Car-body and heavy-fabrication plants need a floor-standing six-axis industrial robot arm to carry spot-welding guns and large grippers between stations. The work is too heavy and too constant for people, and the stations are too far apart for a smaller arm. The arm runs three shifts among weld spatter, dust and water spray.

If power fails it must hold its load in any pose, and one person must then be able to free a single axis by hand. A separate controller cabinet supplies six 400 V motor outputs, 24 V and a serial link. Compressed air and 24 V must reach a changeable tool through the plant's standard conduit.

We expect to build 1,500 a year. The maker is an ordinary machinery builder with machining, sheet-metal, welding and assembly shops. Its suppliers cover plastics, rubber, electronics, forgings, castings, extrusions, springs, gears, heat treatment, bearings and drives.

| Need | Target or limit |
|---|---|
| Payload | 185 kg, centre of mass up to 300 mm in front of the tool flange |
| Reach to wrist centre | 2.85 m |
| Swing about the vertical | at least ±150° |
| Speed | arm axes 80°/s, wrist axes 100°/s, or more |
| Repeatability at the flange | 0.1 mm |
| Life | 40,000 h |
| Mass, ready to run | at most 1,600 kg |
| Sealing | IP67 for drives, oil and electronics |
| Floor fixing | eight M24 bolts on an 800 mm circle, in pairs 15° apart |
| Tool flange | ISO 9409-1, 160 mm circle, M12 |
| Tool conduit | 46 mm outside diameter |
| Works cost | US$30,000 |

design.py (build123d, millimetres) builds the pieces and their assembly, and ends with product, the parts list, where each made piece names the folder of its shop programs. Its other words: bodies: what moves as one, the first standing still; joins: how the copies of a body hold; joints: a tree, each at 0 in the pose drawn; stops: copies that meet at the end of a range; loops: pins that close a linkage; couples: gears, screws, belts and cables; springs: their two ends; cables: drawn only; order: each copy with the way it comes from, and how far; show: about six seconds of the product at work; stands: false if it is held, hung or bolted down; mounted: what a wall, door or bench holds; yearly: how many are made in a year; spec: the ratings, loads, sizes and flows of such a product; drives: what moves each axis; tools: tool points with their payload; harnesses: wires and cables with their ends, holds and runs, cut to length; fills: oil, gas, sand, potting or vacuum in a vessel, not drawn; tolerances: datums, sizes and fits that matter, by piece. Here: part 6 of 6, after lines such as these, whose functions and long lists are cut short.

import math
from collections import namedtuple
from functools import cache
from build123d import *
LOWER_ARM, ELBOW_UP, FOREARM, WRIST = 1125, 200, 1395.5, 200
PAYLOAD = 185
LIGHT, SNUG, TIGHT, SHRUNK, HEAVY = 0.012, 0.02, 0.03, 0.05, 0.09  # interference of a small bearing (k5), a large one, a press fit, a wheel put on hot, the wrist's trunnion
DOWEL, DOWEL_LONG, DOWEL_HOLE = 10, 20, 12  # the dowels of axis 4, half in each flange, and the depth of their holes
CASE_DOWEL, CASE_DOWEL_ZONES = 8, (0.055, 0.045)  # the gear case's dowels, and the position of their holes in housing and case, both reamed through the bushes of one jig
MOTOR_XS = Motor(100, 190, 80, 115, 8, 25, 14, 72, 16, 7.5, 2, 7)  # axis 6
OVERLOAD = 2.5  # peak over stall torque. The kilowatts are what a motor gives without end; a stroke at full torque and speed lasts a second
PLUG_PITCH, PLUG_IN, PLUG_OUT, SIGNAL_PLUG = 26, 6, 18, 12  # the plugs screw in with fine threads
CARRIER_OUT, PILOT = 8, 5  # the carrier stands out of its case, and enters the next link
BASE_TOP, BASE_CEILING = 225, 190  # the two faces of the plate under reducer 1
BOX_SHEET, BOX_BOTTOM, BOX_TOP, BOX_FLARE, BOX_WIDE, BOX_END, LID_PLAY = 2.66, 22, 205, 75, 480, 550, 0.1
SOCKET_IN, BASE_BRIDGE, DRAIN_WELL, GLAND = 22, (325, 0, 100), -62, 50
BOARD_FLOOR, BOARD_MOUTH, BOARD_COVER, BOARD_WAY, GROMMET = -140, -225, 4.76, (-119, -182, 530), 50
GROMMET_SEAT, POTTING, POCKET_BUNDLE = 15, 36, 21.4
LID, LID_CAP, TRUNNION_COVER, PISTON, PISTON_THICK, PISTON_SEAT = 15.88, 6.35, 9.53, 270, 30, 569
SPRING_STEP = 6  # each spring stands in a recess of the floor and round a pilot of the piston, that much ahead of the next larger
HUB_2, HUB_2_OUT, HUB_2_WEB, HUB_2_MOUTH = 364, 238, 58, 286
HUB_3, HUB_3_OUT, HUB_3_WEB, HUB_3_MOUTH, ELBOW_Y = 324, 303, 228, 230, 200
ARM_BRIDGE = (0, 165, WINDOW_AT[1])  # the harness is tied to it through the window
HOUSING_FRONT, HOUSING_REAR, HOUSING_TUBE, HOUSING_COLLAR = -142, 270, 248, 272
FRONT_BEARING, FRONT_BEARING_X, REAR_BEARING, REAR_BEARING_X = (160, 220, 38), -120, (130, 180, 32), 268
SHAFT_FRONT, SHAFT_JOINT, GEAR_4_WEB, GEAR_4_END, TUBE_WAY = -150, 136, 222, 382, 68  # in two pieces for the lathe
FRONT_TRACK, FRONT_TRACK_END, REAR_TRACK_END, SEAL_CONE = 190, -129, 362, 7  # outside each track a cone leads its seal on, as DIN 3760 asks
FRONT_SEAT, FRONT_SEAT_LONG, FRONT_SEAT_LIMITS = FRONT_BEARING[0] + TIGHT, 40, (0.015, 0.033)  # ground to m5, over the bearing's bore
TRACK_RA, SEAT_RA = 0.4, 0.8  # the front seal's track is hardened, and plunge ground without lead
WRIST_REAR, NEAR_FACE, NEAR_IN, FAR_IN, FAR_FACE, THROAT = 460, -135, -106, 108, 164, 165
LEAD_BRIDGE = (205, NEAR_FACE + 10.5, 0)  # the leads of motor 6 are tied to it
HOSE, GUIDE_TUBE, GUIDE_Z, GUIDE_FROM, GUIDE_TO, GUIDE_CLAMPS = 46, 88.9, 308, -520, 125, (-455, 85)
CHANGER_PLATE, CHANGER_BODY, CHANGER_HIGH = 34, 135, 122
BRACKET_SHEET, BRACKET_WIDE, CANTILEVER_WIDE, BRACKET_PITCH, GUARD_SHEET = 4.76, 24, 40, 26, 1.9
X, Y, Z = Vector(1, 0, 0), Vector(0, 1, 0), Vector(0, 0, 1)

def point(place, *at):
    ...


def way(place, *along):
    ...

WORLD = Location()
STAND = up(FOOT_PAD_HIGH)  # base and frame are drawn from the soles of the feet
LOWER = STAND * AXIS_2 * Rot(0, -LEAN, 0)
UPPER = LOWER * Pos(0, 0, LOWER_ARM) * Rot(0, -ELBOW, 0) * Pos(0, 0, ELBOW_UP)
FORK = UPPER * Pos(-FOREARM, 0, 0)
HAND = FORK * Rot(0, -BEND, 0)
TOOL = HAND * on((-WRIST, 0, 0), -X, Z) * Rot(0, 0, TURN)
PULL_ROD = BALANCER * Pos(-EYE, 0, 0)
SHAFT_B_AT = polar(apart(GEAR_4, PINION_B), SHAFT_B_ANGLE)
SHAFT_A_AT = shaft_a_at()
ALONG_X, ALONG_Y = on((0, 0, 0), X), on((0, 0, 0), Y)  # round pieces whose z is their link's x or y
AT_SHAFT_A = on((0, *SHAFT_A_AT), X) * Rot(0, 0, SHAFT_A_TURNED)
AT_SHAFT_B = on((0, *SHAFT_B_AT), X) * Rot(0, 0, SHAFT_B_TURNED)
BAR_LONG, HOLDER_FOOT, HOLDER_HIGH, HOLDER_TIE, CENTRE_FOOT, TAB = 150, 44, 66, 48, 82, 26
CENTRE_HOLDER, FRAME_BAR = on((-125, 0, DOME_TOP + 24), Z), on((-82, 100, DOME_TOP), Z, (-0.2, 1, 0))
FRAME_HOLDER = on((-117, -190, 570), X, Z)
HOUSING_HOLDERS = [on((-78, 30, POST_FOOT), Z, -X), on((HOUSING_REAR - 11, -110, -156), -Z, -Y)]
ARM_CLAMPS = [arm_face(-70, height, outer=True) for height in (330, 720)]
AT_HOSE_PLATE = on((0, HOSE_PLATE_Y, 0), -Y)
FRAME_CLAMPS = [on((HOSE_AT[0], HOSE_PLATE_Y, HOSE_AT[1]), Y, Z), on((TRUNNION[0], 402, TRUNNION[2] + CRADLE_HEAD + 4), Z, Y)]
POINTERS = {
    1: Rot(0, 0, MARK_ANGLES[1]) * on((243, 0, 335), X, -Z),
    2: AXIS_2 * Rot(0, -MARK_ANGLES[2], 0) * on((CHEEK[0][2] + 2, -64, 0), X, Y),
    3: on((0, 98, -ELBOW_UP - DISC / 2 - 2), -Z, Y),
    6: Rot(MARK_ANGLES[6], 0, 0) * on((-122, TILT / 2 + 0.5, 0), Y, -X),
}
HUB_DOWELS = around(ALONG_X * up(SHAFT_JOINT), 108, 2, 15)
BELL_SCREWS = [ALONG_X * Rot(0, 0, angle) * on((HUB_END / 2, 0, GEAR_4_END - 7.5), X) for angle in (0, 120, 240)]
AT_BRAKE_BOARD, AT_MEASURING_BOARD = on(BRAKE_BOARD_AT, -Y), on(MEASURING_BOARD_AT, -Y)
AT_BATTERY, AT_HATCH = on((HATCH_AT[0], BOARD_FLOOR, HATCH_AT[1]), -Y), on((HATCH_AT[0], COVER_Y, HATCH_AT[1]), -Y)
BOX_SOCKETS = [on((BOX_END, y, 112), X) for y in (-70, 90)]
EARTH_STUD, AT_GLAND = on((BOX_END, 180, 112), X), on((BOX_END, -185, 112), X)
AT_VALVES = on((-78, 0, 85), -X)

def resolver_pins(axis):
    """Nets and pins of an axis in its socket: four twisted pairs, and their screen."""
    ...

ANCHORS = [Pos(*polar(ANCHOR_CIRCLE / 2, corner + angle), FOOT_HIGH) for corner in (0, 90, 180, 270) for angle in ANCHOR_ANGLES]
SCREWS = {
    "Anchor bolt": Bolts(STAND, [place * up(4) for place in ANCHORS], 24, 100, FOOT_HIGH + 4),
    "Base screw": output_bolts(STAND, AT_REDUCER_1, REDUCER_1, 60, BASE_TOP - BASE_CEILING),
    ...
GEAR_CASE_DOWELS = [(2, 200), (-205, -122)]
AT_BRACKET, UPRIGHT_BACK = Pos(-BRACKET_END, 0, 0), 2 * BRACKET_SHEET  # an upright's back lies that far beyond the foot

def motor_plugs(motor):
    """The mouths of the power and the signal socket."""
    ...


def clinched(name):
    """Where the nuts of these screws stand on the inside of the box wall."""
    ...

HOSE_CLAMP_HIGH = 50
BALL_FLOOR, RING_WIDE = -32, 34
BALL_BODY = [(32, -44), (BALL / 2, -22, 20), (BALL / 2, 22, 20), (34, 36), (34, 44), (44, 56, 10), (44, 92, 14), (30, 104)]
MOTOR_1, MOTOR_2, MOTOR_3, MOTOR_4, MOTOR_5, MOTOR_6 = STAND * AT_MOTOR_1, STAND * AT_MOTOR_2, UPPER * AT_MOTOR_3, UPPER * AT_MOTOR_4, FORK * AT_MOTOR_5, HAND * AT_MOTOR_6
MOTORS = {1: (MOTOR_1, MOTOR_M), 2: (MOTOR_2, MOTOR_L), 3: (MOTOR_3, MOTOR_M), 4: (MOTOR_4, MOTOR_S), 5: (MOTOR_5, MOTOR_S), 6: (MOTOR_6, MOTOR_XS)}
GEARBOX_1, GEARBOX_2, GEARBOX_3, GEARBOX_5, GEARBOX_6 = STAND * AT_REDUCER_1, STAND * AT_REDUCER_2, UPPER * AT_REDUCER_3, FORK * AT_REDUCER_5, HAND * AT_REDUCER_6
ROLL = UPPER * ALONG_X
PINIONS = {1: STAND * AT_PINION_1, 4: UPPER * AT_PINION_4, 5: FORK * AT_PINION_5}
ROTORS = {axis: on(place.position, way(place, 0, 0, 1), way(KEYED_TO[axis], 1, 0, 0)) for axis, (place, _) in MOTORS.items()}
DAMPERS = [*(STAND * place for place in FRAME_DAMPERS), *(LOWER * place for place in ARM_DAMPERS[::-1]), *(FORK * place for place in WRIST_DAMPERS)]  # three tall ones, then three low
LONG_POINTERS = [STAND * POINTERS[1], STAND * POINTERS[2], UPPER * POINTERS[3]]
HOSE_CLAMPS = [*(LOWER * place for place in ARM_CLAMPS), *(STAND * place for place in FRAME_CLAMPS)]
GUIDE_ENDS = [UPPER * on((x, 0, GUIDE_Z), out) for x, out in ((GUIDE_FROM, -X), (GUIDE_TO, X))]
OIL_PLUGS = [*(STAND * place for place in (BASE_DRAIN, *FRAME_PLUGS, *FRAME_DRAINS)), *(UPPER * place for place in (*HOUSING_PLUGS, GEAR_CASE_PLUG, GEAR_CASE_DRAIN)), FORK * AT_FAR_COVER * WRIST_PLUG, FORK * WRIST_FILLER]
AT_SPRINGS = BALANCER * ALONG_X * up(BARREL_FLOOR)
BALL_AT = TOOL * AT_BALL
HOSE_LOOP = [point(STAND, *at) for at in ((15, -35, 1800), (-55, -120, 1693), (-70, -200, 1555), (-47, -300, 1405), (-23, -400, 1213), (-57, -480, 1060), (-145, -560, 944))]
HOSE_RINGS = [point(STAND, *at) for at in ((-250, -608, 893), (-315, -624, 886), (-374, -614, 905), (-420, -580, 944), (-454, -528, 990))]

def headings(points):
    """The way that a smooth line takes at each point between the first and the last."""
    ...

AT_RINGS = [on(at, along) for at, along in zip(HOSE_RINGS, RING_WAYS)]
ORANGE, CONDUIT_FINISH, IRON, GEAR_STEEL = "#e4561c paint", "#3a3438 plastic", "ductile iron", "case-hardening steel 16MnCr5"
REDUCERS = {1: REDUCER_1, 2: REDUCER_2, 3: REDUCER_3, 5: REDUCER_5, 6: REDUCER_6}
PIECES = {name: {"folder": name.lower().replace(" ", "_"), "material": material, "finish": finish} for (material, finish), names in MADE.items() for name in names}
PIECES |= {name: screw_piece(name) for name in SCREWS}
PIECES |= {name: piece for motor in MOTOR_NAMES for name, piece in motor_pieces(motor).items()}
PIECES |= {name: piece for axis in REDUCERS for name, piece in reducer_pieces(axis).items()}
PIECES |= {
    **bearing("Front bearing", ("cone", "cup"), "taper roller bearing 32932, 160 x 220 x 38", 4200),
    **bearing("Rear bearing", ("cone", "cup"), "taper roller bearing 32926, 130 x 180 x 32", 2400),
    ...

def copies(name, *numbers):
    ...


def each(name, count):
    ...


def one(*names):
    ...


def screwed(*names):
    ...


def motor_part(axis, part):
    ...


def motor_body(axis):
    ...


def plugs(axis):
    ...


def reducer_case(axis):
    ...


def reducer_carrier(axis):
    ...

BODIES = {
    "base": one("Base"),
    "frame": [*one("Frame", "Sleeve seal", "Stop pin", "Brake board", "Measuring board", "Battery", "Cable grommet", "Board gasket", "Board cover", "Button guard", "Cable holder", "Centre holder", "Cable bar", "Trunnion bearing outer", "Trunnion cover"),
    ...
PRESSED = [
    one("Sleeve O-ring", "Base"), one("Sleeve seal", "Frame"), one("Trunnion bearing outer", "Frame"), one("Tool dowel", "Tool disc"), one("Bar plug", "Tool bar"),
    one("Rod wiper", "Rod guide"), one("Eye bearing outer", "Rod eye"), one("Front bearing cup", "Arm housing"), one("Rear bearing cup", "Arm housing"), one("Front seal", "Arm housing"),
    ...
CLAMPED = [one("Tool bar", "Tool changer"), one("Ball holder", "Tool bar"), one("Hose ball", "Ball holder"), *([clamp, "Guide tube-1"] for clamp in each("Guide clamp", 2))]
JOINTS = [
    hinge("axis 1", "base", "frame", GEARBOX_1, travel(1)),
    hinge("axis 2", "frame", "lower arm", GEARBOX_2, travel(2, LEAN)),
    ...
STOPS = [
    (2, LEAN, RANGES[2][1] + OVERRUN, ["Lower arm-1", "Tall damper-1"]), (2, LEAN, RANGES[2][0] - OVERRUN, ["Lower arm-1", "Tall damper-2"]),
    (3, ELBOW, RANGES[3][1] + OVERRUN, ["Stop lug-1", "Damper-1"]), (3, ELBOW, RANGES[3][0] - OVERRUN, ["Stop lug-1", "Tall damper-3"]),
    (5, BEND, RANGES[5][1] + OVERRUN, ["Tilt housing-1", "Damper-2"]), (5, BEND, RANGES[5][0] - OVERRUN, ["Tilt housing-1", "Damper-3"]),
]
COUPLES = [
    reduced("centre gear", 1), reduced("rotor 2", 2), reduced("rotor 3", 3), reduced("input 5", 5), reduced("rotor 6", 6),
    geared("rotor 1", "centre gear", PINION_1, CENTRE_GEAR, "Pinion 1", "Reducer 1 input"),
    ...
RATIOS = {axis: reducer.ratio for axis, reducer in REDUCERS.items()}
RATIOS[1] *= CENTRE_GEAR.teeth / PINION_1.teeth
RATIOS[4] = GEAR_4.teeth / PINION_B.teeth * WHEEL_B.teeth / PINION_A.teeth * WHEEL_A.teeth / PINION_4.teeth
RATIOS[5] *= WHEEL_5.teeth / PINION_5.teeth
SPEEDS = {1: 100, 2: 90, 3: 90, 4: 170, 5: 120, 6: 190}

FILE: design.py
# With the payload at full stretch, axis 2 holds 6,900 N m at most, after what the balancer takes.
# A load 300 in front of the flange adds 545 to axes 2 and 3; axis 3 is then 9% over its rating, and at 43% of its peak.
def drive(axis):
    """The motor's torque through its gearing, but no more than the reducer's rating."""
    torque = MOTORS[axis][1].torque * RATIOS[axis]
    rated = round(min(0.8 * torque, REDUCERS[axis].torque) if axis in REDUCERS else 0.94 * torque)
    return {"joint": f"axis {axis}", "by": [motor_part(axis, "stator"), motor_part(axis, "rotor")], "rated": rated, "peak": round(OVERLOAD * rated), "speed": SPEEDS[axis], "brake": True}


def put(parts, place, travel, along=(0, 0, 1)):
    """These copies come from the place's z, or from another of its ways."""
    return {"put": parts, "from": way(place, *along), "travel": travel}


def group(name, first, *steps):
    return {"group": name, "steps": [{"put": first}, *steps]}


def fasten(name):
    """A step for each way that these screws come from."""
    name = name if name in SCREWS else f"{name} screw"
    bolts, steps = SCREWS[name], {}
    for k, place in enumerate(bolts.places, 1):
        steps.setdefault(way(bolts.link * place, 0, 0, 1), []).append(f"{name}-{k}")
    return [{"put": parts, "from": along, "travel": bolts.length + 5} for along, parts in steps.items()]


def scaled(along, length):
    return [round(v * length, 2) for v in along]


def fasten_between(name):
    """Screws between the extender's flanges come in from the side."""
    bolts = SCREWS[f"{name} screw"]
    return [{"put": [f"{name} screw-{k}"], "path": [scaled(way(UPPER * place, 0, 0, 1), bolts.length + 5), scaled(way(UPPER, 0, place.position.Y, place.position.Z), 40)]} for k, place in enumerate(bolts.places, 1)]


def whole_motor(axis):
    return [*motor_body(axis), motor_part(axis, "rotor")]


def whole_reducer(axis):
    return [*reducer_case(axis), *reducer_carrier(axis), f"Reducer {axis} input-1"]


def plug_in(axis):
    place, motor = MOTORS[axis]
    return put(plugs(axis), place * motor_plugs(motor)[0], 12)


def both_rings(name, k=1, parts=("inner", "outer")):
    return [f"{name} {part}-{k}" for part in parts]


def motor_with_pinion(axis, key, *steps):
    """The pinion takes its key, and is screwed into the motor's shaft."""
    return (group(f"pinion {axis}", [f"Pinion {axis}-1"], put([key], PINIONS[axis], 15, (1, 0, 0))),
            group(f"motor {axis}", whole_motor(axis), put([f"@pinion {axis}"], MOTORS[axis][0], 40), *fasten(f"Pinion {axis}"), *steps))


def input_key(axis, key):
    """The key comes in along the input gear's shank, and drops into its seat."""
    return {"put": [key], "path": [scaled(way(ROTORS[axis], 1, 0, 0), 6), scaled(way(ROTORS[axis], *BACK), 40)]}

def anchoring():
    """The anchor bolts come in under the frame, and then down."""
    return [{"put": [f"Anchor washer-{k}", f"Anchor bolt-{k}"][n:n + 1], "path": [(0, 0, 110), scaled(way(WORLD, place.position.X, place.position.Y, 0), 150)]} for n in (0, 1) for k, place in enumerate(ANCHORS, 1)]


def dowelled(*numbers, along=(0, 0, -1)):
    return put(copies("Flange dowel", *numbers), ROLL, 20, along)


def damper_steps(k):
    return put([f"Tall damper-{k}" if k < 4 else f"Damper-{k - 3}"], DAMPERS[k - 1], 20), put([f"Damper bush-{k}"], DAMPERS[k - 1], 25)


def facing(name, places, travel):
    """A step for each of these copies, from its own z."""
    return [put([f"{name}-{k}"], place, travel) for k, place in enumerate(places, 1)]


# The base is screwed to the turret on a stand, where the screws are reached from below, and only then anchored.
# The roller bearings of axis 4 are separable: the front cone and the inner rings are pressed onto their shafts on the bench, cups and outer rings into the empty housings.
# The two lay shafts go in together, in mesh. The rear cone, which sets the preload, is only snug on the gear's hub.
# The wrist's trunnion, with its bearing on it, is pressed in before reducer 5 is fitted, while an anvil reaches the tilt housing through the far cheek.
# The balancer's springs are squeezed in a press while its rod is joined, and then rest on the lid. A jack through the lid drives the rod out until its eye is pinned; then the cap goes on.
BACK = (0, 0, -1)
ORDER = [
    {"put": each("Foot pad", 4)},
    group("turret", one("Frame"),
          put(one("Sleeve seal"), WORLD, 110, BACK), put(whole_reducer(1), WORLD, 140, BACK), *fasten("Reducer 1"), put(one("Stop pin"), WORLD, 70, BACK), *fasten("Stop pin")),
    group("foot", one("Base"),
          put(["@turret"], WORLD, 260), *fasten("Base"), put(one("Sleeve O-ring"), WORLD, 20, BACK), put(one("Cable sleeve"), WORLD, 260, BACK), *fasten("Sleeve"),
          put(one("Bottom plate"), WORLD, 30, BACK), *fasten("Bottom")),
    put(["@foot"], WORLD, 20), *anchoring(),
    *motor_with_pinion(1, "Large pinion key-1"),
    put(["@motor 1"], WORLD, 120), *fasten("Motor 1"),
    group("gearbox 2", whole_reducer(2), input_key(2, "Large pinion key-2")), put(["@gearbox 2"], GEARBOX_2, 200, BACK), *fasten("Reducer 2"),
    put(whole_motor(2), MOTOR_2, 60, BACK), *fasten("Motor 2"),
    *damper_steps(1), *damper_steps(2), *fasten("Frame damper"),
    put(one("Centre holder", "Cable bar"), WORLD, 20), put(one("Cable holder"), FRAME_HOLDER, 20), *fasten("Frame bracket"),
    put(one("Lower arm"), GEARBOX_2, 30, BACK), *fasten("Shoulder"),
    *damper_steps(3), *damper_steps(4), *fasten("Arm damper"),
    group("piston and rod", one("Pull rod"), put(one("Piston"), PULL_ROD * ALONG_X, 30), *fasten("Piston")),
    group("eye", one("Rod eye"), put(both_rings("Eye bearing"), ALONG_Y, 45), put(one("Eye circlip"), ALONG_Y, 20)),
    group("lined guide", one("Rod guide"), put(one("Rod bush"), AT_SPRINGS, 65, BACK), put(["Rod bush-2"], AT_SPRINGS, 60)),
    group("balancer", one("Balancer housing"),
          put(["@lined guide"], AT_SPRINGS, 220, BACK), *fasten("Guide"), put(one("Rod wiper"), AT_SPRINGS, 20, BACK),
          put(one("Outer spring", "Middle spring", "Inner spring"), AT_SPRINGS, 500), put(["@piston and rod"], AT_SPRINGS, 700),
          put(one("Eye stud"), AT_SPRINGS, 50, BACK), put(["@eye"], AT_SPRINGS, 40, BACK),
          put(one("Balancer lid"), AT_SPRINGS, 20), *fasten("Lid")),
    {"put": ["@balancer"], "path": [(0, 5, 0), scaled(way(AT_SPRINGS, 0, 0, 1), 900)]},
    put(both_rings("Trunnion bearing"), ALONG_Y, 100), put(one("Trunnion pin"), ALONG_Y, 140), *fasten("Trunnion"), put(one("Trunnion cover"), ALONG_Y, 20), *fasten("Trunnion cover"),
    put(one("Eye pin"), ALONG_Y, 100), *fasten("Eye pin"), put(one("Lid cap"), AT_SPRINGS, 20), *fasten("Lid cap"),
    group("lay shaft A", one("Shaft A"), put(one("Key A"), UPPER * AT_SHAFT_A, 15, (1, 0, 0)), put(one("Wheel A"), ROLL, 45, BACK),
          put(["Lay bearing inner-1"], ROLL, 20, BACK), put(["Lay bearing inner-3"], ROLL, 20)),
    group("lay shaft B", one("Shaft B"), put(one("Key B"), UPPER * AT_SHAFT_B, 15, (1, 0, 0)), put(one("Wheel B"), ROLL, 65, BACK),
          put(["Lay bearing inner-2"], ROLL, 20, BACK), put(one("Pinion bearing inner"), ROLL, 20)),
    group("lay shafts", ["@lay shaft A"], put(["@lay shaft B"], ROLL, 70, Vector(SHAFT_B_AT) - Vector(SHAFT_A_AT))),
    group("gear cover", one("Gear case"), put(["Lay bearing outer-3"], ROLL, 110, BACK), put(one("Rear eccentric"), ROLL, 110, BACK),
          put(one("Pinion bearing outer"), ROLL, 110, BACK), put(one("Rear seal"), ROLL, 30)),
    *motor_with_pinion(4, "Small pinion key-1"),
    group("gear hub", one("Gear 4"), put(one("Preload shim"), ROLL, 140, BACK)),
    group("front shaft", one("Tube shaft"), put(one("Front bearing cone"), ROLL, 280), dowelled(3, 4, along=Z), dowelled(5)),
    group("gearbox 3", whole_reducer(3), input_key(3, "Large pinion key-3")),
    group("upper arm", one("Arm housing"),
          put(one("Front bearing cup"), ROLL, 70, BACK), put(one("Rear bearing cup"), ROLL, 50),
          put(["Lay bearing outer-1"], ROLL, 30), put(one("Front eccentric"), ROLL, 30), put(["Lay bearing outer-2"], ROLL, 30),
          put(["@front shaft"], ROLL, 310, BACK), put(one("Front seal"), ROLL, 35, BACK), put(one("Rear bearing cone"), ROLL, 50),
          put(["@lay shafts"], ROLL, 130), put(["@gear hub"], ROLL, 250), *fasten("Gear hub"),
          put(each("Gear case dowel", 2), ROLL, 20), put(["@gear cover"], ROLL, 120), *fasten("Gear case"), put(one("Bell mouth"), ROLL, 45),
          *facing("Bell mouth screw", [UPPER * place for place in BELL_SCREWS], 15),
          put(["@motor 4"], ROLL, 70, BACK), *fasten("Motor 4"),
          put(["@gearbox 3"], GEARBOX_3, 220, BACK), *fasten("Reducer 3"),
          dowelled(1, 2), put(one("Stop lug"), ROLL, 20, BACK), *fasten("Lug"), put(["Long pointer-3"], LONG_POINTERS[2], 20), *fasten("Elbow pointer"),
          put(one("Forearm tube"), ROLL, 30, BACK), *fasten("Tube"), dowelled(6), put(one("Extender"), ROLL, 30, BACK), *fasten_between("Extender"), dowelled(7)),
    put(["@upper arm"], GEARBOX_3, 120), *fasten("Elbow"),
    put(whole_motor(3), MOTOR_3, 60, BACK), *fasten("Motor 3"),
    group("drive 6", whole_reducer(6), input_key(6, "Small pinion key-3"), put(whole_motor(6), MOTOR_6, 50, BACK), *fasten("Motor 6"), plug_in(6)),
    group("hand", one("Tilt housing"), put(["@drive 6"], GEARBOX_6, 290, BACK), *fasten("Reducer 6"), put(one("Short pointer"), HAND * POINTERS[6], 20), *fasten("Wrist pointer")),
    *motor_with_pinion(5, "Small pinion key-2", put(one("Motor adapter"), MOTOR_5, 70), *fasten("Motor 5")),
    group("idler wheel", one("Idler"), put(both_rings("Idler bearing"), MOTOR_5, 30)),
    group("support", one("Support trunnion"), put(both_rings("Support bearing"), MOTOR_5, 60)),
    group("tool flange", one("Tool disc"), put(one("Tool dowel"), TOOL, 20)),
    group("wrist", one("Fork"),
          *damper_steps(5), *damper_steps(6), *fasten("Wrist damper"),
          put(each("Fork plug", 4), FORK, 15, (-1, 0, 0)), put(copies("Fork plug", 5, 6, 7, 8), MOTOR_5, 15, BACK), put(["@hand"], FORK, 260, (-1, 0, 0)),
          put(["@support"], MOTOR_5, 80, BACK), put(whole_reducer(5), MOTOR_5, 100), *fasten("Reducer 5"), *fasten("Tilt"),
          put(["@motor 5"], MOTOR_5, 290), *fasten("Adapter"), put(one("Idler pin"), MOTOR_5, 45),
          put(one("Key 5"), FORK, 15, (1, 0, 0)), put(one("Wheel 5"), MOTOR_5, 30), put(one("Wheel washer"), MOTOR_5, 10), *fasten("Wheel 5"),
          put(["@idler wheel"], MOTOR_5, 30), put(one("Idler washer"), MOTOR_5, 10), *fasten("Idler"),
          put(one("Far gasket"), MOTOR_5, 40), put(one("Far cover"), MOTOR_5, 40), *fasten("Far cover"),
          put(["@tool flange"], TOOL, 20), *fasten("Disc")),
    put(["@wrist"], ROLL, 30, BACK), *fasten_between("Wrist"),
    *facing("Oil plug", OIL_PLUGS, 20), *facing("Long pointer", LONG_POINTERS[:2], 20), *fasten("Frame pointer"),
    put(each("Hub bar", 2), ALONG_Y, 20), *fasten("Hub bar"),
    *(put([f"Cable holder-{k}"], UPPER * place, 20) for k, place in enumerate(HOUSING_HOLDERS, 2)), *fasten("Housing bracket"),
    put([*each("Long standoff", 4), *each("Short standoff", 4), "Battery-1"], AT_BRAKE_BOARD, 100), *fasten("Battery"),
    group("brake unit", one("Brake board"), put(each("Brake button", 6), AT_BRAKE_BOARD, 10)),
    put(["@brake unit"], AT_BRAKE_BOARD, 40), put(one("Measuring board"), AT_BRAKE_BOARD, 100), *fasten("Board"),
    group("box", one("Box wall"), *facing("Box lid nut", clinched("Box lid screw"), 10), *facing("Socket nut", clinched("Socket screw"), 10)),
    put(["@box"], ALONG_X, 30), *fasten("Box"), put(one("Conduit gland"), ALONG_X, 25), put(one("Gland nut"), ALONG_X, 20, BACK),
    put(one("Power socket", "Signal socket"), ALONG_X, 40), *fasten("Socket"), *fasten("Earth"), put(one("Earth nut"), ALONG_X, 25, BACK),
    *(plug_in(axis) for axis in range(1, 6)), put(one("Earth lock nut"), ALONG_X, 25, BACK), put(one("Cable grommet"), ALONG_X, 25), {"put": one("Cable potting"), "in_place": "poured"},
    put(one("Near gasket"), MOTOR_5, 70, BACK), put(one("Near cover"), MOTOR_5, 70, BACK), *fasten("Near cover"),
    put(one("Board gasket"), AT_BRAKE_BOARD, 30), put(one("Board cover"), AT_BRAKE_BOARD, 30), *fasten("Board cover"), put(one("Button guard"), AT_BRAKE_BOARD, 20), *fasten("Guard"),
    put(one("Hatch gasket"), AT_HATCH, 20), put(one("Battery hatch"), AT_HATCH, 20), *fasten("Hatch"),
    *(put([lid], ALONG_X, 220) for lid in each("Box lid", 2)), *fasten("Box lid"),
    group("guide", one("Rail"), put(each("Guide clamp", 2), UPPER, 20), put(screwed("Guide clamp"), UPPER, 50, BACK)),
    put(each("Post", 4), UPPER, 20), put(["@guide"], UPPER, 40), *fasten("Rail"), put(one("Guide tube"), ROLL, 660, BACK), *fasten("Guide tube"), *facing("Guide bush", GUIDE_ENDS, 30),
    *facing("Hose clamp", HOSE_CLAMPS[:2], 20), *fasten("Arm clamp"), put(["Hose clamp-4"], WORLD, 20), *fasten("Cradle clamp"),
    group("hose bracket", one("Hose plate"), put(["Hose clamp-3"], HOSE_CLAMPS[2], 20), *fasten("Plate clamp")), put(["@hose bracket"], AT_HOSE_PLATE, 100), *fasten("Hose plate"),
    put(one("Tool changer"), TOOL, 20), *fasten("Tool"), put(one("Valve block"), TOOL * AT_VALVES, 20), *fasten("Valve"), put(one("Tool bar"), TOOL, 90, (1, 0, 0)),
    put(one("Ball holder"), TOOL, 130, (1, 0, 0)), put(one("Bar plug"), TOOL, 20, (1, 0, 0)), put([*one("Hose ball", "Hose end"), *each("Hose ring", 5)], BALL_AT, 80),
]


def led(body, place, at, along):
    return [body, point(place, *at), way(place, *along)]


def clamped(body, clamp):
    return led(body, clamp, (0, 0, HOSE_CLAMP_HIGH), (1, 0, 0))


# The hose package is the user's: from its gland in the box it goes up through axis 1, slides in its guide and hangs free outside the robot.
# Two air hoses and the valves' cable run on inside it; they are laid only from the ball onward
CONDUIT_IN_SLEEVE = (24, 0)
CONDUIT = {"d": HOSE, "finish": CONDUIT_FINISH, "through": [
    led("base", STAND * AT_GLAND, (0, 0, -16), (0, 0, -1)), led("base", STAND, (345, -95, 60), (-1, 0.3, -0.12)), led("base", STAND, (160, -48, 50), (-1, 0.3, 0.05)),
    led("base", STAND, (*CONDUIT_IN_SLEEVE, BASE_CEILING), (0, 0, 1)), led("frame", STAND, (*CONDUIT_IN_SLEEVE, 440), (0, 0, 1)), clamped("frame", STAND * FRAME_CLAMPS[0]),
    led("frame", STAND, (140, -75, 905), (1, 0.2, 0)), led("frame", STAND, (320, 10, 890), (0.7, 0.7, 0)), led("frame", STAND, (380, 210, 850), (0, 1, -0.2)), clamped("frame", STAND * FRAME_CLAMPS[1]),
    led("frame", STAND, (260, 560, 830), (-1, 0.1, 0)), led("lower arm", LOWER, (60, 440, 130), (-1, -0.2, 0.3)), *(clamped("lower arm", LOWER * place) for place in ARM_CLAMPS),
    led("arm housing", UPPER, (-130, 430, 60), (0.2, 0.1, 1)), led("arm housing", UPPER, (120, 400, 270), (1, -0.1, 0.15)), led("arm housing", UPPER, (385, 160, 300), (0, -1, 0)),
    *(led("arm housing", UPPER, (x, 0, GUIDE_Z), (-1, 0, 0)) for x in (200, GUIDE_TO, GUIDE_FROM)),
    *([body, at, along] for body, at, along in zip(["arm housing"] * 4 + ["flange"] * 3, HOSE_LOOP, headings([point(UPPER, GUIDE_FROM, 0, GUIDE_Z), *HOSE_LOOP, HOSE_RINGS[0]]))),
    led("flange", AT_RINGS[0], (0, 0, -RING_WIDE / 2), (0, 0, 1))]}


# ---------------------------------------------------------------- the robot's own harness
def tie(copy, link, at, along):
    return {"tie": copy, "at": point(link, *at), "along": way(link, *along)}


def breakout(link, at, along):
    return {"at": point(link, *at), "along": way(link, *along)}


def through(link, *points):
    return [list(point(link, *at)) for at in points]


def motor_end(axis, k):
    place, motor = MOTORS[axis]
    mouth = place * motor_plugs(motor)[k]
    return {"on": motor_part(axis, "housing" if motor is MOTOR_XS else "cap"), "drawn": plugs(axis)[k], "by": ("M23 6" if axis < 4 else "M17 6", "M12 12")[k],
            "at": point(mouth, 0, 0, PLUG_OUT), "out": way(mouth, 0, 0, 1), "keyed": "by its length and its label", **({"amps": 35, "mm2": 6} if axis < 4 and not k else {})}


def socket_end(copy, socket, plug):
    return {"on": copy, "by": plug, "at": point(STAND * socket, 0, 0, -SOCKET_IN), "out": [-1, 0, 0], "row": [0, 1, 0]}


def wrist_plug(k, out):
    """A half of the inline pairs at which the leads of motor 6 part from the harness, under the near cover. They are IP67, and potted round their wires."""
    return {"on": "Fork-1", "by": ("M17 6", "M12 12")[k], "at": point(FORK, 290, NEAR_FACE - (10.5, 7.5)[k], (84, -87)[k]), "out": way(FORK, out, 0, 0), "row": way(FORK, 0, 0, 1),
            "keyed": "by its length and its label"}


MOTOR_CABLES = {1: (4, 17), 2: (6, 23), 3: (4, 17), 4: (1.5, 7), 5: (1.5, 7), 6: (0.75, 4.5)}  # mm2, and A at rated torque
BRAKE_AMPS, WINDING_AMPS = 0.67, 0.02
PAIR_COLOURS = ("white", "brown", "green", "yellow", "grey", "pink", "blue", "red", "bare")


def phases(axis):
    return [(f"U{axis}", "brown"), (f"V{axis}", "black"), (f"W{axis}", "grey"), ("PE", "green-yellow")]


def cables_of(axis):
    """Power from the base's socket, the brake from its board, and resolver and thermistor to the measuring board."""
    area, amps = MOTOR_CABLES[axis]
    return [
        {"kind": f"4x{area} screened robot cable", "from": "power socket", "to": f"motor {axis}",
         "cores": [[net, str(4 * axis - 4 + pin), str(pin), colour, amps * (net != "PE")] for pin, (net, colour) in enumerate(phases(axis), 1)]},
        {"kind": "2x0.25 robot cable", "from": "brakes", "to": f"motor {axis}", "cores": [[f"BRAKE{axis}", str(axis), "5", "brown", BRAKE_AMPS], ["0V", str(axis + 6), "6", "white", BRAKE_AMPS]]},
        {"kind": "4x2x0.14 screened robot cable", "from": f"resolvers {(axis + 1) // 2}", "to": f"resolver {axis}",
         "cores": [[net, str(pin), str(k), colour, WINDING_AMPS] for k, ((net, pin), colour) in enumerate(zip(resolver_pins(axis), PAIR_COLOURS), 1)]},
    ]


def sleeved(cover, *via):
    return {"via": list(via), "cover": cover}


def pair(power, signal):
    """A motor's two leads, with their free lengths."""
    return [(0, "motor", power), (1, "resolver", signal)]


def air_hose(name, side, long):
    """From the conduit's ball end, past the tool changer and round to the valve block."""
    ends = {"ball": ("Hose ball-1", BALL_AT, (0, side * 10, BALL_BODY[0][1]), BACK), "valve": ("Valve block-1", TOOL * AT_VALVES, (side * -14, 0, 196), (0, 0, 1))}
    level = 66 + side * 10
    hold = {"by": "tape", "on": "Tool changer-1", "at": point(TOOL, 0, CHANGER_BODY / 2 + 9, level), "along": way(TOOL, -1, 0.1, 0)}
    lead, loop = through(TOOL, (220, 55, level + 20)), through(TOOL, (-150, 140, level), (-300, 215 + side * 14, 85), (-400 - side * 14, 110, 90))
    return {"name": name, "ends": {end: {"on": copy, "by": "fitting", "at": point(place, *at), "out": way(place, *out)} for end, (copy, place, at, out) in ends.items()},
            "holds": {"changer": hold}, "runs": [sleeved("blue sleeve", "ball", long[0], *lead, "changer", long[1], *loop, "valve")], "cables": [{"kind": "PU air hose", "d": 16, "from": "ball", "to": "valve"}]}


HARNESS = {
    "name": "Manipulator",
    "after": "Signal plug-5",
    "ends": {
        "power socket": socket_end("Power socket-1", BOX_SOCKETS[0], "heavy-duty 30") | {"amps": 40},
        "signal socket": socket_end("Signal socket-1", BOX_SOCKETS[1], "M23 12"),
        "earth": {"on": "Earth nut-1", "by": "ring M6", "at": point(STAND * EARTH_STUD, 0, 0, -BOX_SHEET - 5.2), "out": [0, 0, -1], "row": [-1, 0, 0]},
        "brake supply": {"board": "Brake board-1", "ref": "J1"},
        "brakes": {"board": "Brake board-1", "ref": "J2"},
        "bus": {"board": "Measuring board-1", "ref": "J1"},
        **{f"resolvers {k}": {"board": "Measuring board-1", "ref": f"J{k + 1}", "keyed": "by its colour and its label"} for k in (1, 2, 3)},
        **{f"{name} {axis}": motor_end(axis, k) for axis in range(1, 6) for k, name in enumerate(("motor", "resolver"))},
        **{f"{name} 6": wrist_plug(k, 1) | {"mates": f"Wrist {name} lead.pair"} for k, name in enumerate(("motor", "resolver"))},
    },
    "holds": {
        "base": tie("Base-1", STAND * Pos(BASE_BRIDGE), (0, 0, 23), (-1, 0.3, 0)),
        "centre": tie("Centre holder-1", STAND * CENTRE_HOLDER, (CENTRE_FOOT + UPRIGHT_BACK + 16, 0, 22), (0, 0, 1)),
        "split": breakout(STAND, (-50, -68, 568), (-0.2, -0.88, 0.38)),
        "pocket": {"by": "Cable potting-1", "at": point(STAND * Pos(BOARD_WAY), -GROMMET_SEAT / 2, 0, 0), "along": [-1, 0, 0], "after": "Cable potting-1"},
        "motors 1 and 2": tie("Cable holder-1", STAND * FRAME_HOLDER, (HOLDER_FOOT - 7, 0, HOLDER_TIE), (0, 1, 0)),
        "frame": tie("Cable bar-1", STAND * FRAME_BAR, (BAR_LONG - 20, 0, BRACKET_SHEET + 14), (1, 0, 0)),
        "axis 2": tie("Hub bar-1", LOWER, (0, HUB_2_OUT + 19, 0), (0, -1, 0)),
        "arm": tie("Lower arm-1", LOWER * Pos(ARM_BRIDGE), (-22.5, 0, 0), (0, 0.2, 1)),
        "axis 3": tie("Hub bar-2", LOWER, (0, HUB_3_OUT + 19, LOWER_ARM), (0, 1, 0.1)),
        "housing": tie("Cable holder-2", UPPER * HOUSING_HOLDERS[0], (HOLDER_FOOT + UPRIGHT_BACK + 14, 0, HOLDER_TIE), (0, 1, 0)),
        "motors 3 and 4": breakout(UPPER, (-165, -170, 90), (0, -0.5, -0.85)),
        "axis 4": tie("Cable holder-3", UPPER * HOUSING_HOLDERS[1], (HOLDER_FOOT + UPRIGHT_BACK + 10, 0, HOLDER_TIE), (0, -1, 0)),
        "wrist": tie("Fork-1", FORK, (WRIST_REAR - 14, 0, -6), (-1, -0.25, 0)),
    },
    "runs": [
        sleeved("braid", "power socket", 167, "base"),
        ["signal socket", 190, "base"],
        ["earth", 385, *through(STAND, (525, 175, 55), (430, 50, 85)), "base"],
        # Axis 1 twists each cable by itself, over a loose loop round the base: 130 degrees a metre
        ["base", 1310, *through(STAND, (200, 95, 95), (70, 200, 60), (-100, 195, 45), (-195, 70, 35), (-165, -50, 40), (-65, -45, 85), (-23, -3, 190), (-22, 0, 300)), "centre"],
        ["centre", 137, "split"],
        ["split", 168, *through(STAND, (-70, -150, 552)), "pocket"],
        ["pocket", 115, *through(STAND, (-185, -198, 545)), "bus"],
        *(["pocket", long, *through(STAND, (-195, -198, z)), f"resolvers {k}"] for k, (z, long) in enumerate(((532, 138), (508, 142), (480, 155)), 1)),
        ["pocket", 140, *through(STAND, (-195, -211, 500)), "brakes"],
        ["pocket", 260, *through(STAND, (-175, -205, 490), (-200, -212, 430), (-255, -210, 408)), "brake supply"],
        ["split", 134, "motors 1 and 2"],
        *(sleeved("orange sleeve", "motors 1 and 2", long, *through(STAND, (-115, -290 - 10 * k, 585), (-110, -335 - 10 * k, 645), (-60, -280 - 15 * k, 675)), f"{name} 1") for k, name, long in pair(420, 385)),
        *(sleeved("orange sleeve", "motors 1 and 2", long, *through(STAND, (-120, -340, 565 + 20 * k), (-240, -440, 540 + 24 * k), (-328 + 24 * k, -450, 610)), f"{name} 2") for k, name, long in pair(530, 485)),
        sleeved("braid", "split", 355, *through(STAND, (-45, 30, 530), (-85, 130, 450)), "frame"),
        sleeved("braid", "frame", 665, *through(STAND, (-135, 340, 455), (-215, 420, 580), (-295, 400, 730)), "axis 2"),
        sleeved("braid", "axis 2", 650, *through(LOWER, (-25, 150, 75), (-45, 125, 250)), "arm", 630, *through(LOWER, (-15, 235, 900), (0, 258, 1050)), "axis 3"),
        sleeved("braid", "axis 3", 900, *through(UPPER, (-25, 435, -135), (-110, 430, 60), (-145, 250, 180)), "housing"),
        sleeved("braid", "housing", 255, *through(UPPER, (-150, -90, 174)), "motors 3 and 4"),
        *(["motors 3 and 4", long, *through(UPPER, (-175 - 15 * k, -245, -70), (-165 - 15 * k, -275, -165 - 24 * k)), f"{name} 3"] for k, name, long in pair(365, 405)),
        *(["motors 3 and 4", long, *through(UPPER, (-130, -195 - 22 * k, -15)), f"{name} 4"] for k, name, long in pair(245, 255)),
        sleeved("braid", "motors 3 and 4", 680, *through(UPPER, (-140, -205, -60), (-20, -215, -135), (110, -200, -150)), "axis 4"),
        sleeved("braid", "axis 4", 1851, *through(UPPER, (395, -160, -185), (472, -85, -100), (428, -12, -12), (280, 0, 0), (-150, 0, 0), (-550, 0, 0)), "wrist"),
        *(["wrist", 310, *through(FORK, (392, -70, z), (380, -145, z), (335, -172, z)), f"{name} 5"] for z, name in ((-18, "motor"), (8, "resolver"))),
        *(["wrist", long, *through(FORK, (395, -70, z * 0.4), (388, -120, z * 0.6), (368, -146, z * 1.15)), f"{name} 6"] for z, name, long in ((60, "motor", 260), (-60, "resolver", 252))),
    ],
    "wires": [["PE", "power socket.28", "earth.1", "2.5 mm2 green-yellow"]],
    "cables": [
        *(cable for axis in MOTORS for cable in cables_of(axis)),
        {"kind": "3x0.75 robot cable", "from": "power socket", "to": "brake supply",
         "cores": [[net, str(25 + k), str(1 + k), colour, round(6 * BRAKE_AMPS, 1)] for k, (net, colour) in enumerate((("+24V", "brown"), ("LIFT", "black"), ("0V", "blue")))]},
        {"kind": "4x0.25 screened robot cable", "from": "signal socket", "to": "bus",
         "cores": [[net, str(pin), str(pin), colour, 0.1] for pin, (net, colour) in enumerate((("+24V", "brown"), ("0V", "white"), ("A", "green"), ("B", "yellow")), 1)]},
    ],
}


def wrist_lead(k, name, wires, cables=()):
    """From a plug of motor 6 through the trunnion to its inline pair. Axis 5 twists it by 380 degrees a metre; such fine wires put no torque on the plug."""
    side = (1, -1)[k]
    return {"name": f"Wrist {name} lead", "after": "Signal plug-5", "ends": {"plug": motor_end(6, k), "pair": wrist_plug(k, -1) | {"mates": f"Manipulator.{name} 6"}},
            "holds": {"bridge": tie("Fork-1", FORK * Pos(LEAD_BRIDGE), (0, -9.5, side * 22), (1, 0, side * 0.7))},
            "runs": [["plug", 305, *through(FORK, (0, -130, 0), (40, -165, 0), (130, -160, 0)), "bridge", (80, 90)[k], "pair"]],
            "wires": [[net, f"pair.{pin}", f"plug.{pin}", size, amps] for net, pin, size, amps in wires], "cables": list(cables)}


RESOLVER_6 = [(net, str(pin), colour) for pin, ((net, _), colour) in enumerate(zip(resolver_pins(6), (*PAIR_COLOURS[:-1], "black")), 1)]
WRIST_LEADS = [
    wrist_lead(0, "motor", [*((net, pin, f"0.75 mm2 {colour} PTFE 600 V", MOTOR_CABLES[6][1] * (net != "PE")) for pin, (net, colour) in enumerate(phases(6), 1)),
                            *((net, pin, f"AWG24 {colour} PTFE 600 V", BRAKE_AMPS) for pin, net, colour in ((5, "BRAKE6", "red"), (6, "0V", "white")))]),
    wrist_lead(1, "resolver", [(net, pin, f"AWG26 {colour} PTFE", WINDING_AMPS) for net, pin, colour in RESOLVER_6[6:]],
               [{"kind": "2x0.14 screened twisted pair, robot cable", "d": 2.6, "from": "pair", "to": "plug", "cores": [[net, pin, pin, colour, WINDING_AMPS] for net, pin, colour in RESOLVER_6[k:k + 2]]} for k in (0, 2, 4)]),
]
BATTERY_LEAD = {
    "name": "Battery lead",
    "after": "Signal plug-5",
    "ends": {"pack": {"on": "Battery-1", "by": "lead", "at": point(STAND * AT_BATTERY, 29, 16, 14), "out": [1, 0, 0], "row": [0, 0, 1]}, "board": {"board": "Measuring board-1", "ref": "J5"}},
    "runs": [["pack", 80, *through(STAND, (-248, -172, 440), (-228, -184, 444)), "board"]],
    "wires": [["BATTERY", "pack.1", "board.1", "AWG24 red", 0.06], ["0V", "pack.2", "board.2", "AWG24 black", 0.06]],
}
VALVE_CABLE = {
    "name": "Valve cable",
    "ends": {
        "ball": {"on": "Hose ball-1", "by": "mould", "at": point(BALL_AT, 18, 0, BALL_BODY[0][1]), "out": way(BALL_AT, *BACK)},
        "valves": {"on": "Valve block-1", "by": "M12 5", "at": point(TOOL * AT_VALVES, 0, -19, 32), "out": way(TOOL * AT_VALVES, 0, -1, 0)},
    },
    "holds": {"changer": {"by": "tape", "on": "Tool changer-1", "at": point(TOOL, 0, -CHANGER_BODY / 2 - 3.5, 70), "along": way(TOOL, -1, 0, 0)}},
    "runs": [["ball", 440, *through(TOOL, (220, -45, 100)), "changer", 200, "valves"]],
    "cables": [{"kind": "5x0.25 robot cable", "from": "ball", "to": "valves",
                "cores": [[net, str(pin), str(pin), colour, amps] for pin, (net, colour, amps) in enumerate((("V1", "brown", 0.1), ("V2", "white", 0.1), ("VALVES 0V", "blue", 0.4), ("V3", "black", 0.1), ("V4", "grey", 0.1)), 1)]}],
}

# Gearboxes 1 to 5 have no vent, and keep about a quarter of their room as air. 2 and 3 are filled to their level plugs
OIL = [("Frame-1", 3.4), ("Frame-1", 6), ("Arm housing-1", 4.4), ("Gear case-1", 4.5), ("Far cover-1", 3.4)]

TOLERANCES = {name: {"features": [{"at": (HOUSING_REAR + side * DOWEL_HOLE / 2, *at), "size": "H7", "position": zone} for at in GEAR_CASE_DOWELS]}
              for name, side, zone in zip(("Arm housing", "Gear case"), (-1, 1), CASE_DOWEL_ZONES)}
TOLERANCES["Tube shaft"] = {"features": [
    {"at": (FRONT_TRACK / 2, 0, (SHAFT_FRONT + SEAL_CONE + FRONT_TRACK_END) / 2), "size": "h8", "ra": TRACK_RA},
    {"at": (FRONT_SEAT / 2, 0, FRONT_BEARING_X + FRONT_SEAT_LONG / 2), "size": [round(limit - TIGHT, 3) for limit in FRONT_SEAT_LIMITS], "ra": SEAT_RA},
    # The pilots and the gear hub's dowel holes are cut before the track is hardened; these bands hold after it.
    *({"at": (0, 0, z), "size": "H9"} for z in (SHAFT_FRONT + PILOT / 2, SHAFT_JOINT + PILOT)),
    *({"at": point(ALONG_X.inverse() * place, 0, 0, -DOWEL_HOLE / 2), "size": "H8"} for place in HUB_DOWELS)]}

product = {
    "name": "Six-axis industrial robot, 2.85 m, 185 kg",
    "yearly": 1500,
    "pieces": PIECES,
    "bodies": BODIES,
    "joins": [*([*pair, "press"] for pair in PRESSED), one("Cable grommet", "Frame") + ["snap"], one("Cable potting", "Cable grommet") + ["glue"], *([*pair, "clamp"] for pair in CLAMPED), *([button_copy, "Brake board-1", "solder"] for button_copy in each("Brake button", 6))],
    "joints": JOINTS,
    "loops": [{"between": ["pull rod", "lower arm"], "at": point(PULL_ROD, 0, 0, 0), "axis": [0, 1, 0]}],
    "couples": COUPLES,
    "stops": [{"joint": f"axis {axis}", "at": end - pose, "between": pair} for axis, pose, end, pair in STOPS],
    "springs": [{"copy": f"{name} spring-1", "from": ["balancer", point(AT_SPRINGS, 0, 0, -k * SPRING_STEP)], "to": ["pull rod", point(PULL_ROD, PISTON_SEAT - k * SPRING_STEP, 0, 0)]}
                for k, name in enumerate(("Outer", "Middle", "Inner"))],
    "drives": [drive(axis) for axis in MOTORS],
    "fills": [{"in": vessel, "of": "mineral oil", "litres": litres} for vessel, litres in OIL],
    "tools": [{"on": "Tool disc-1", "at": point(TOOL, 0, 0, 0), "payload_kg": PAYLOAD}],

    # The drives, the stop circuit and the supplies stand in the controller's cabinet; its stop button cuts the drives and the rail LIFT.
    # 400 V, three phases and earth for each motor: its drive, power socket, screened cable, power plug.
    #   At rated torque, axes 1 and 3: 17 A on 4 mm2; axis 2: 23 A on 6 mm2; axes 4 and 5: 7 A on 1.5 mm2; axis 6: 4.5 A on 0.75 mm2.
    #   Peaks of 2.5 times last under a second. Each winding's thermistor goes to the measuring board, and trips its drive.
    # LIFT, 24 V 4 A from the brake contactor: power socket, brake board J1, a diode and a suppressor for each brake, J2, two cores to each power plug (0.67 A).
    # 24 V 4 A for release by hand, fused in the cabinet: power socket, brake board J1, six buttons side by side (0.67 A each), J2.
    #   With the cabinet off, a fused 24 V battery feeds the buttons through the same socket. It comes loose with the robot, and is not drawn.
    # 24 V 0.1 A and RS-485: signal socket, measuring board J1. Its 3.3 V converter feeds the resolvers' amplifiers (J2 to J4, twisted pairs, signal plugs).
    #   The pairs' screens are earthed at the board's two plated holes.
    # 7.2 V from the battery: measuring board J5; it keeps the turn counts while the cabinet is off, on 0.16 mA in pulses of 0.06 A.
    # 24 V 0.4 A and air at 6 bar for the tool: conduit gland, hose package, valve block.
    # Earth: power socket, stud in the box wall, and a core to each motor.
    "cables": [CONDUIT],
    "harnesses": [HARNESS, *WRIST_LEADS, BATTERY_LEAD, VALVE_CABLE, air_hose("Air feed", -1, (438, 690)), air_hose("Air return", 1, (428, 760))],
    "tolerances": TOLERANCES,
    "order": ORDER,
    "show": [
        {"move": {"axis 1": -40, "axis 2": 50, "axis 3": -45, "axis 5": -5, "axis 6": 25}, "seconds": 1.3},
        {"move": {"axis 2": 90, "axis 3": -50, "axis 5": -40}, "seconds": 1},
        {"move": {"axis 1": 10, "axis 2": 55, "axis 3": -70, "axis 4": -35, "axis 5": -15, "axis 6": 0}, "seconds": 1.2},
        {"move": {"axis 1": 60, "axis 2": 85, "axis 3": -55, "axis 4": 0, "axis 5": -30, "axis 6": -30}, "seconds": 1.2},
        {"move": {f"axis {axis}": 0 for axis in MOTORS}, "seconds": 1.5},
    ],
    "stands": False,
    "mounted": each("Foot pad", 4),  # welded to the pedestal, which is left out
    # IP67 holds for gearboxes, motors, the wrist's covers, plugs and the boards' pocket. The box and the cable ways drain, and hold only jacketed cables and sealed plugs.
    "spec": {"grams": 1383000, "ip": 67, "mates": [["Tool disc-1", "PCD 160"], ["Base-1", "PCD 800"]]},
}
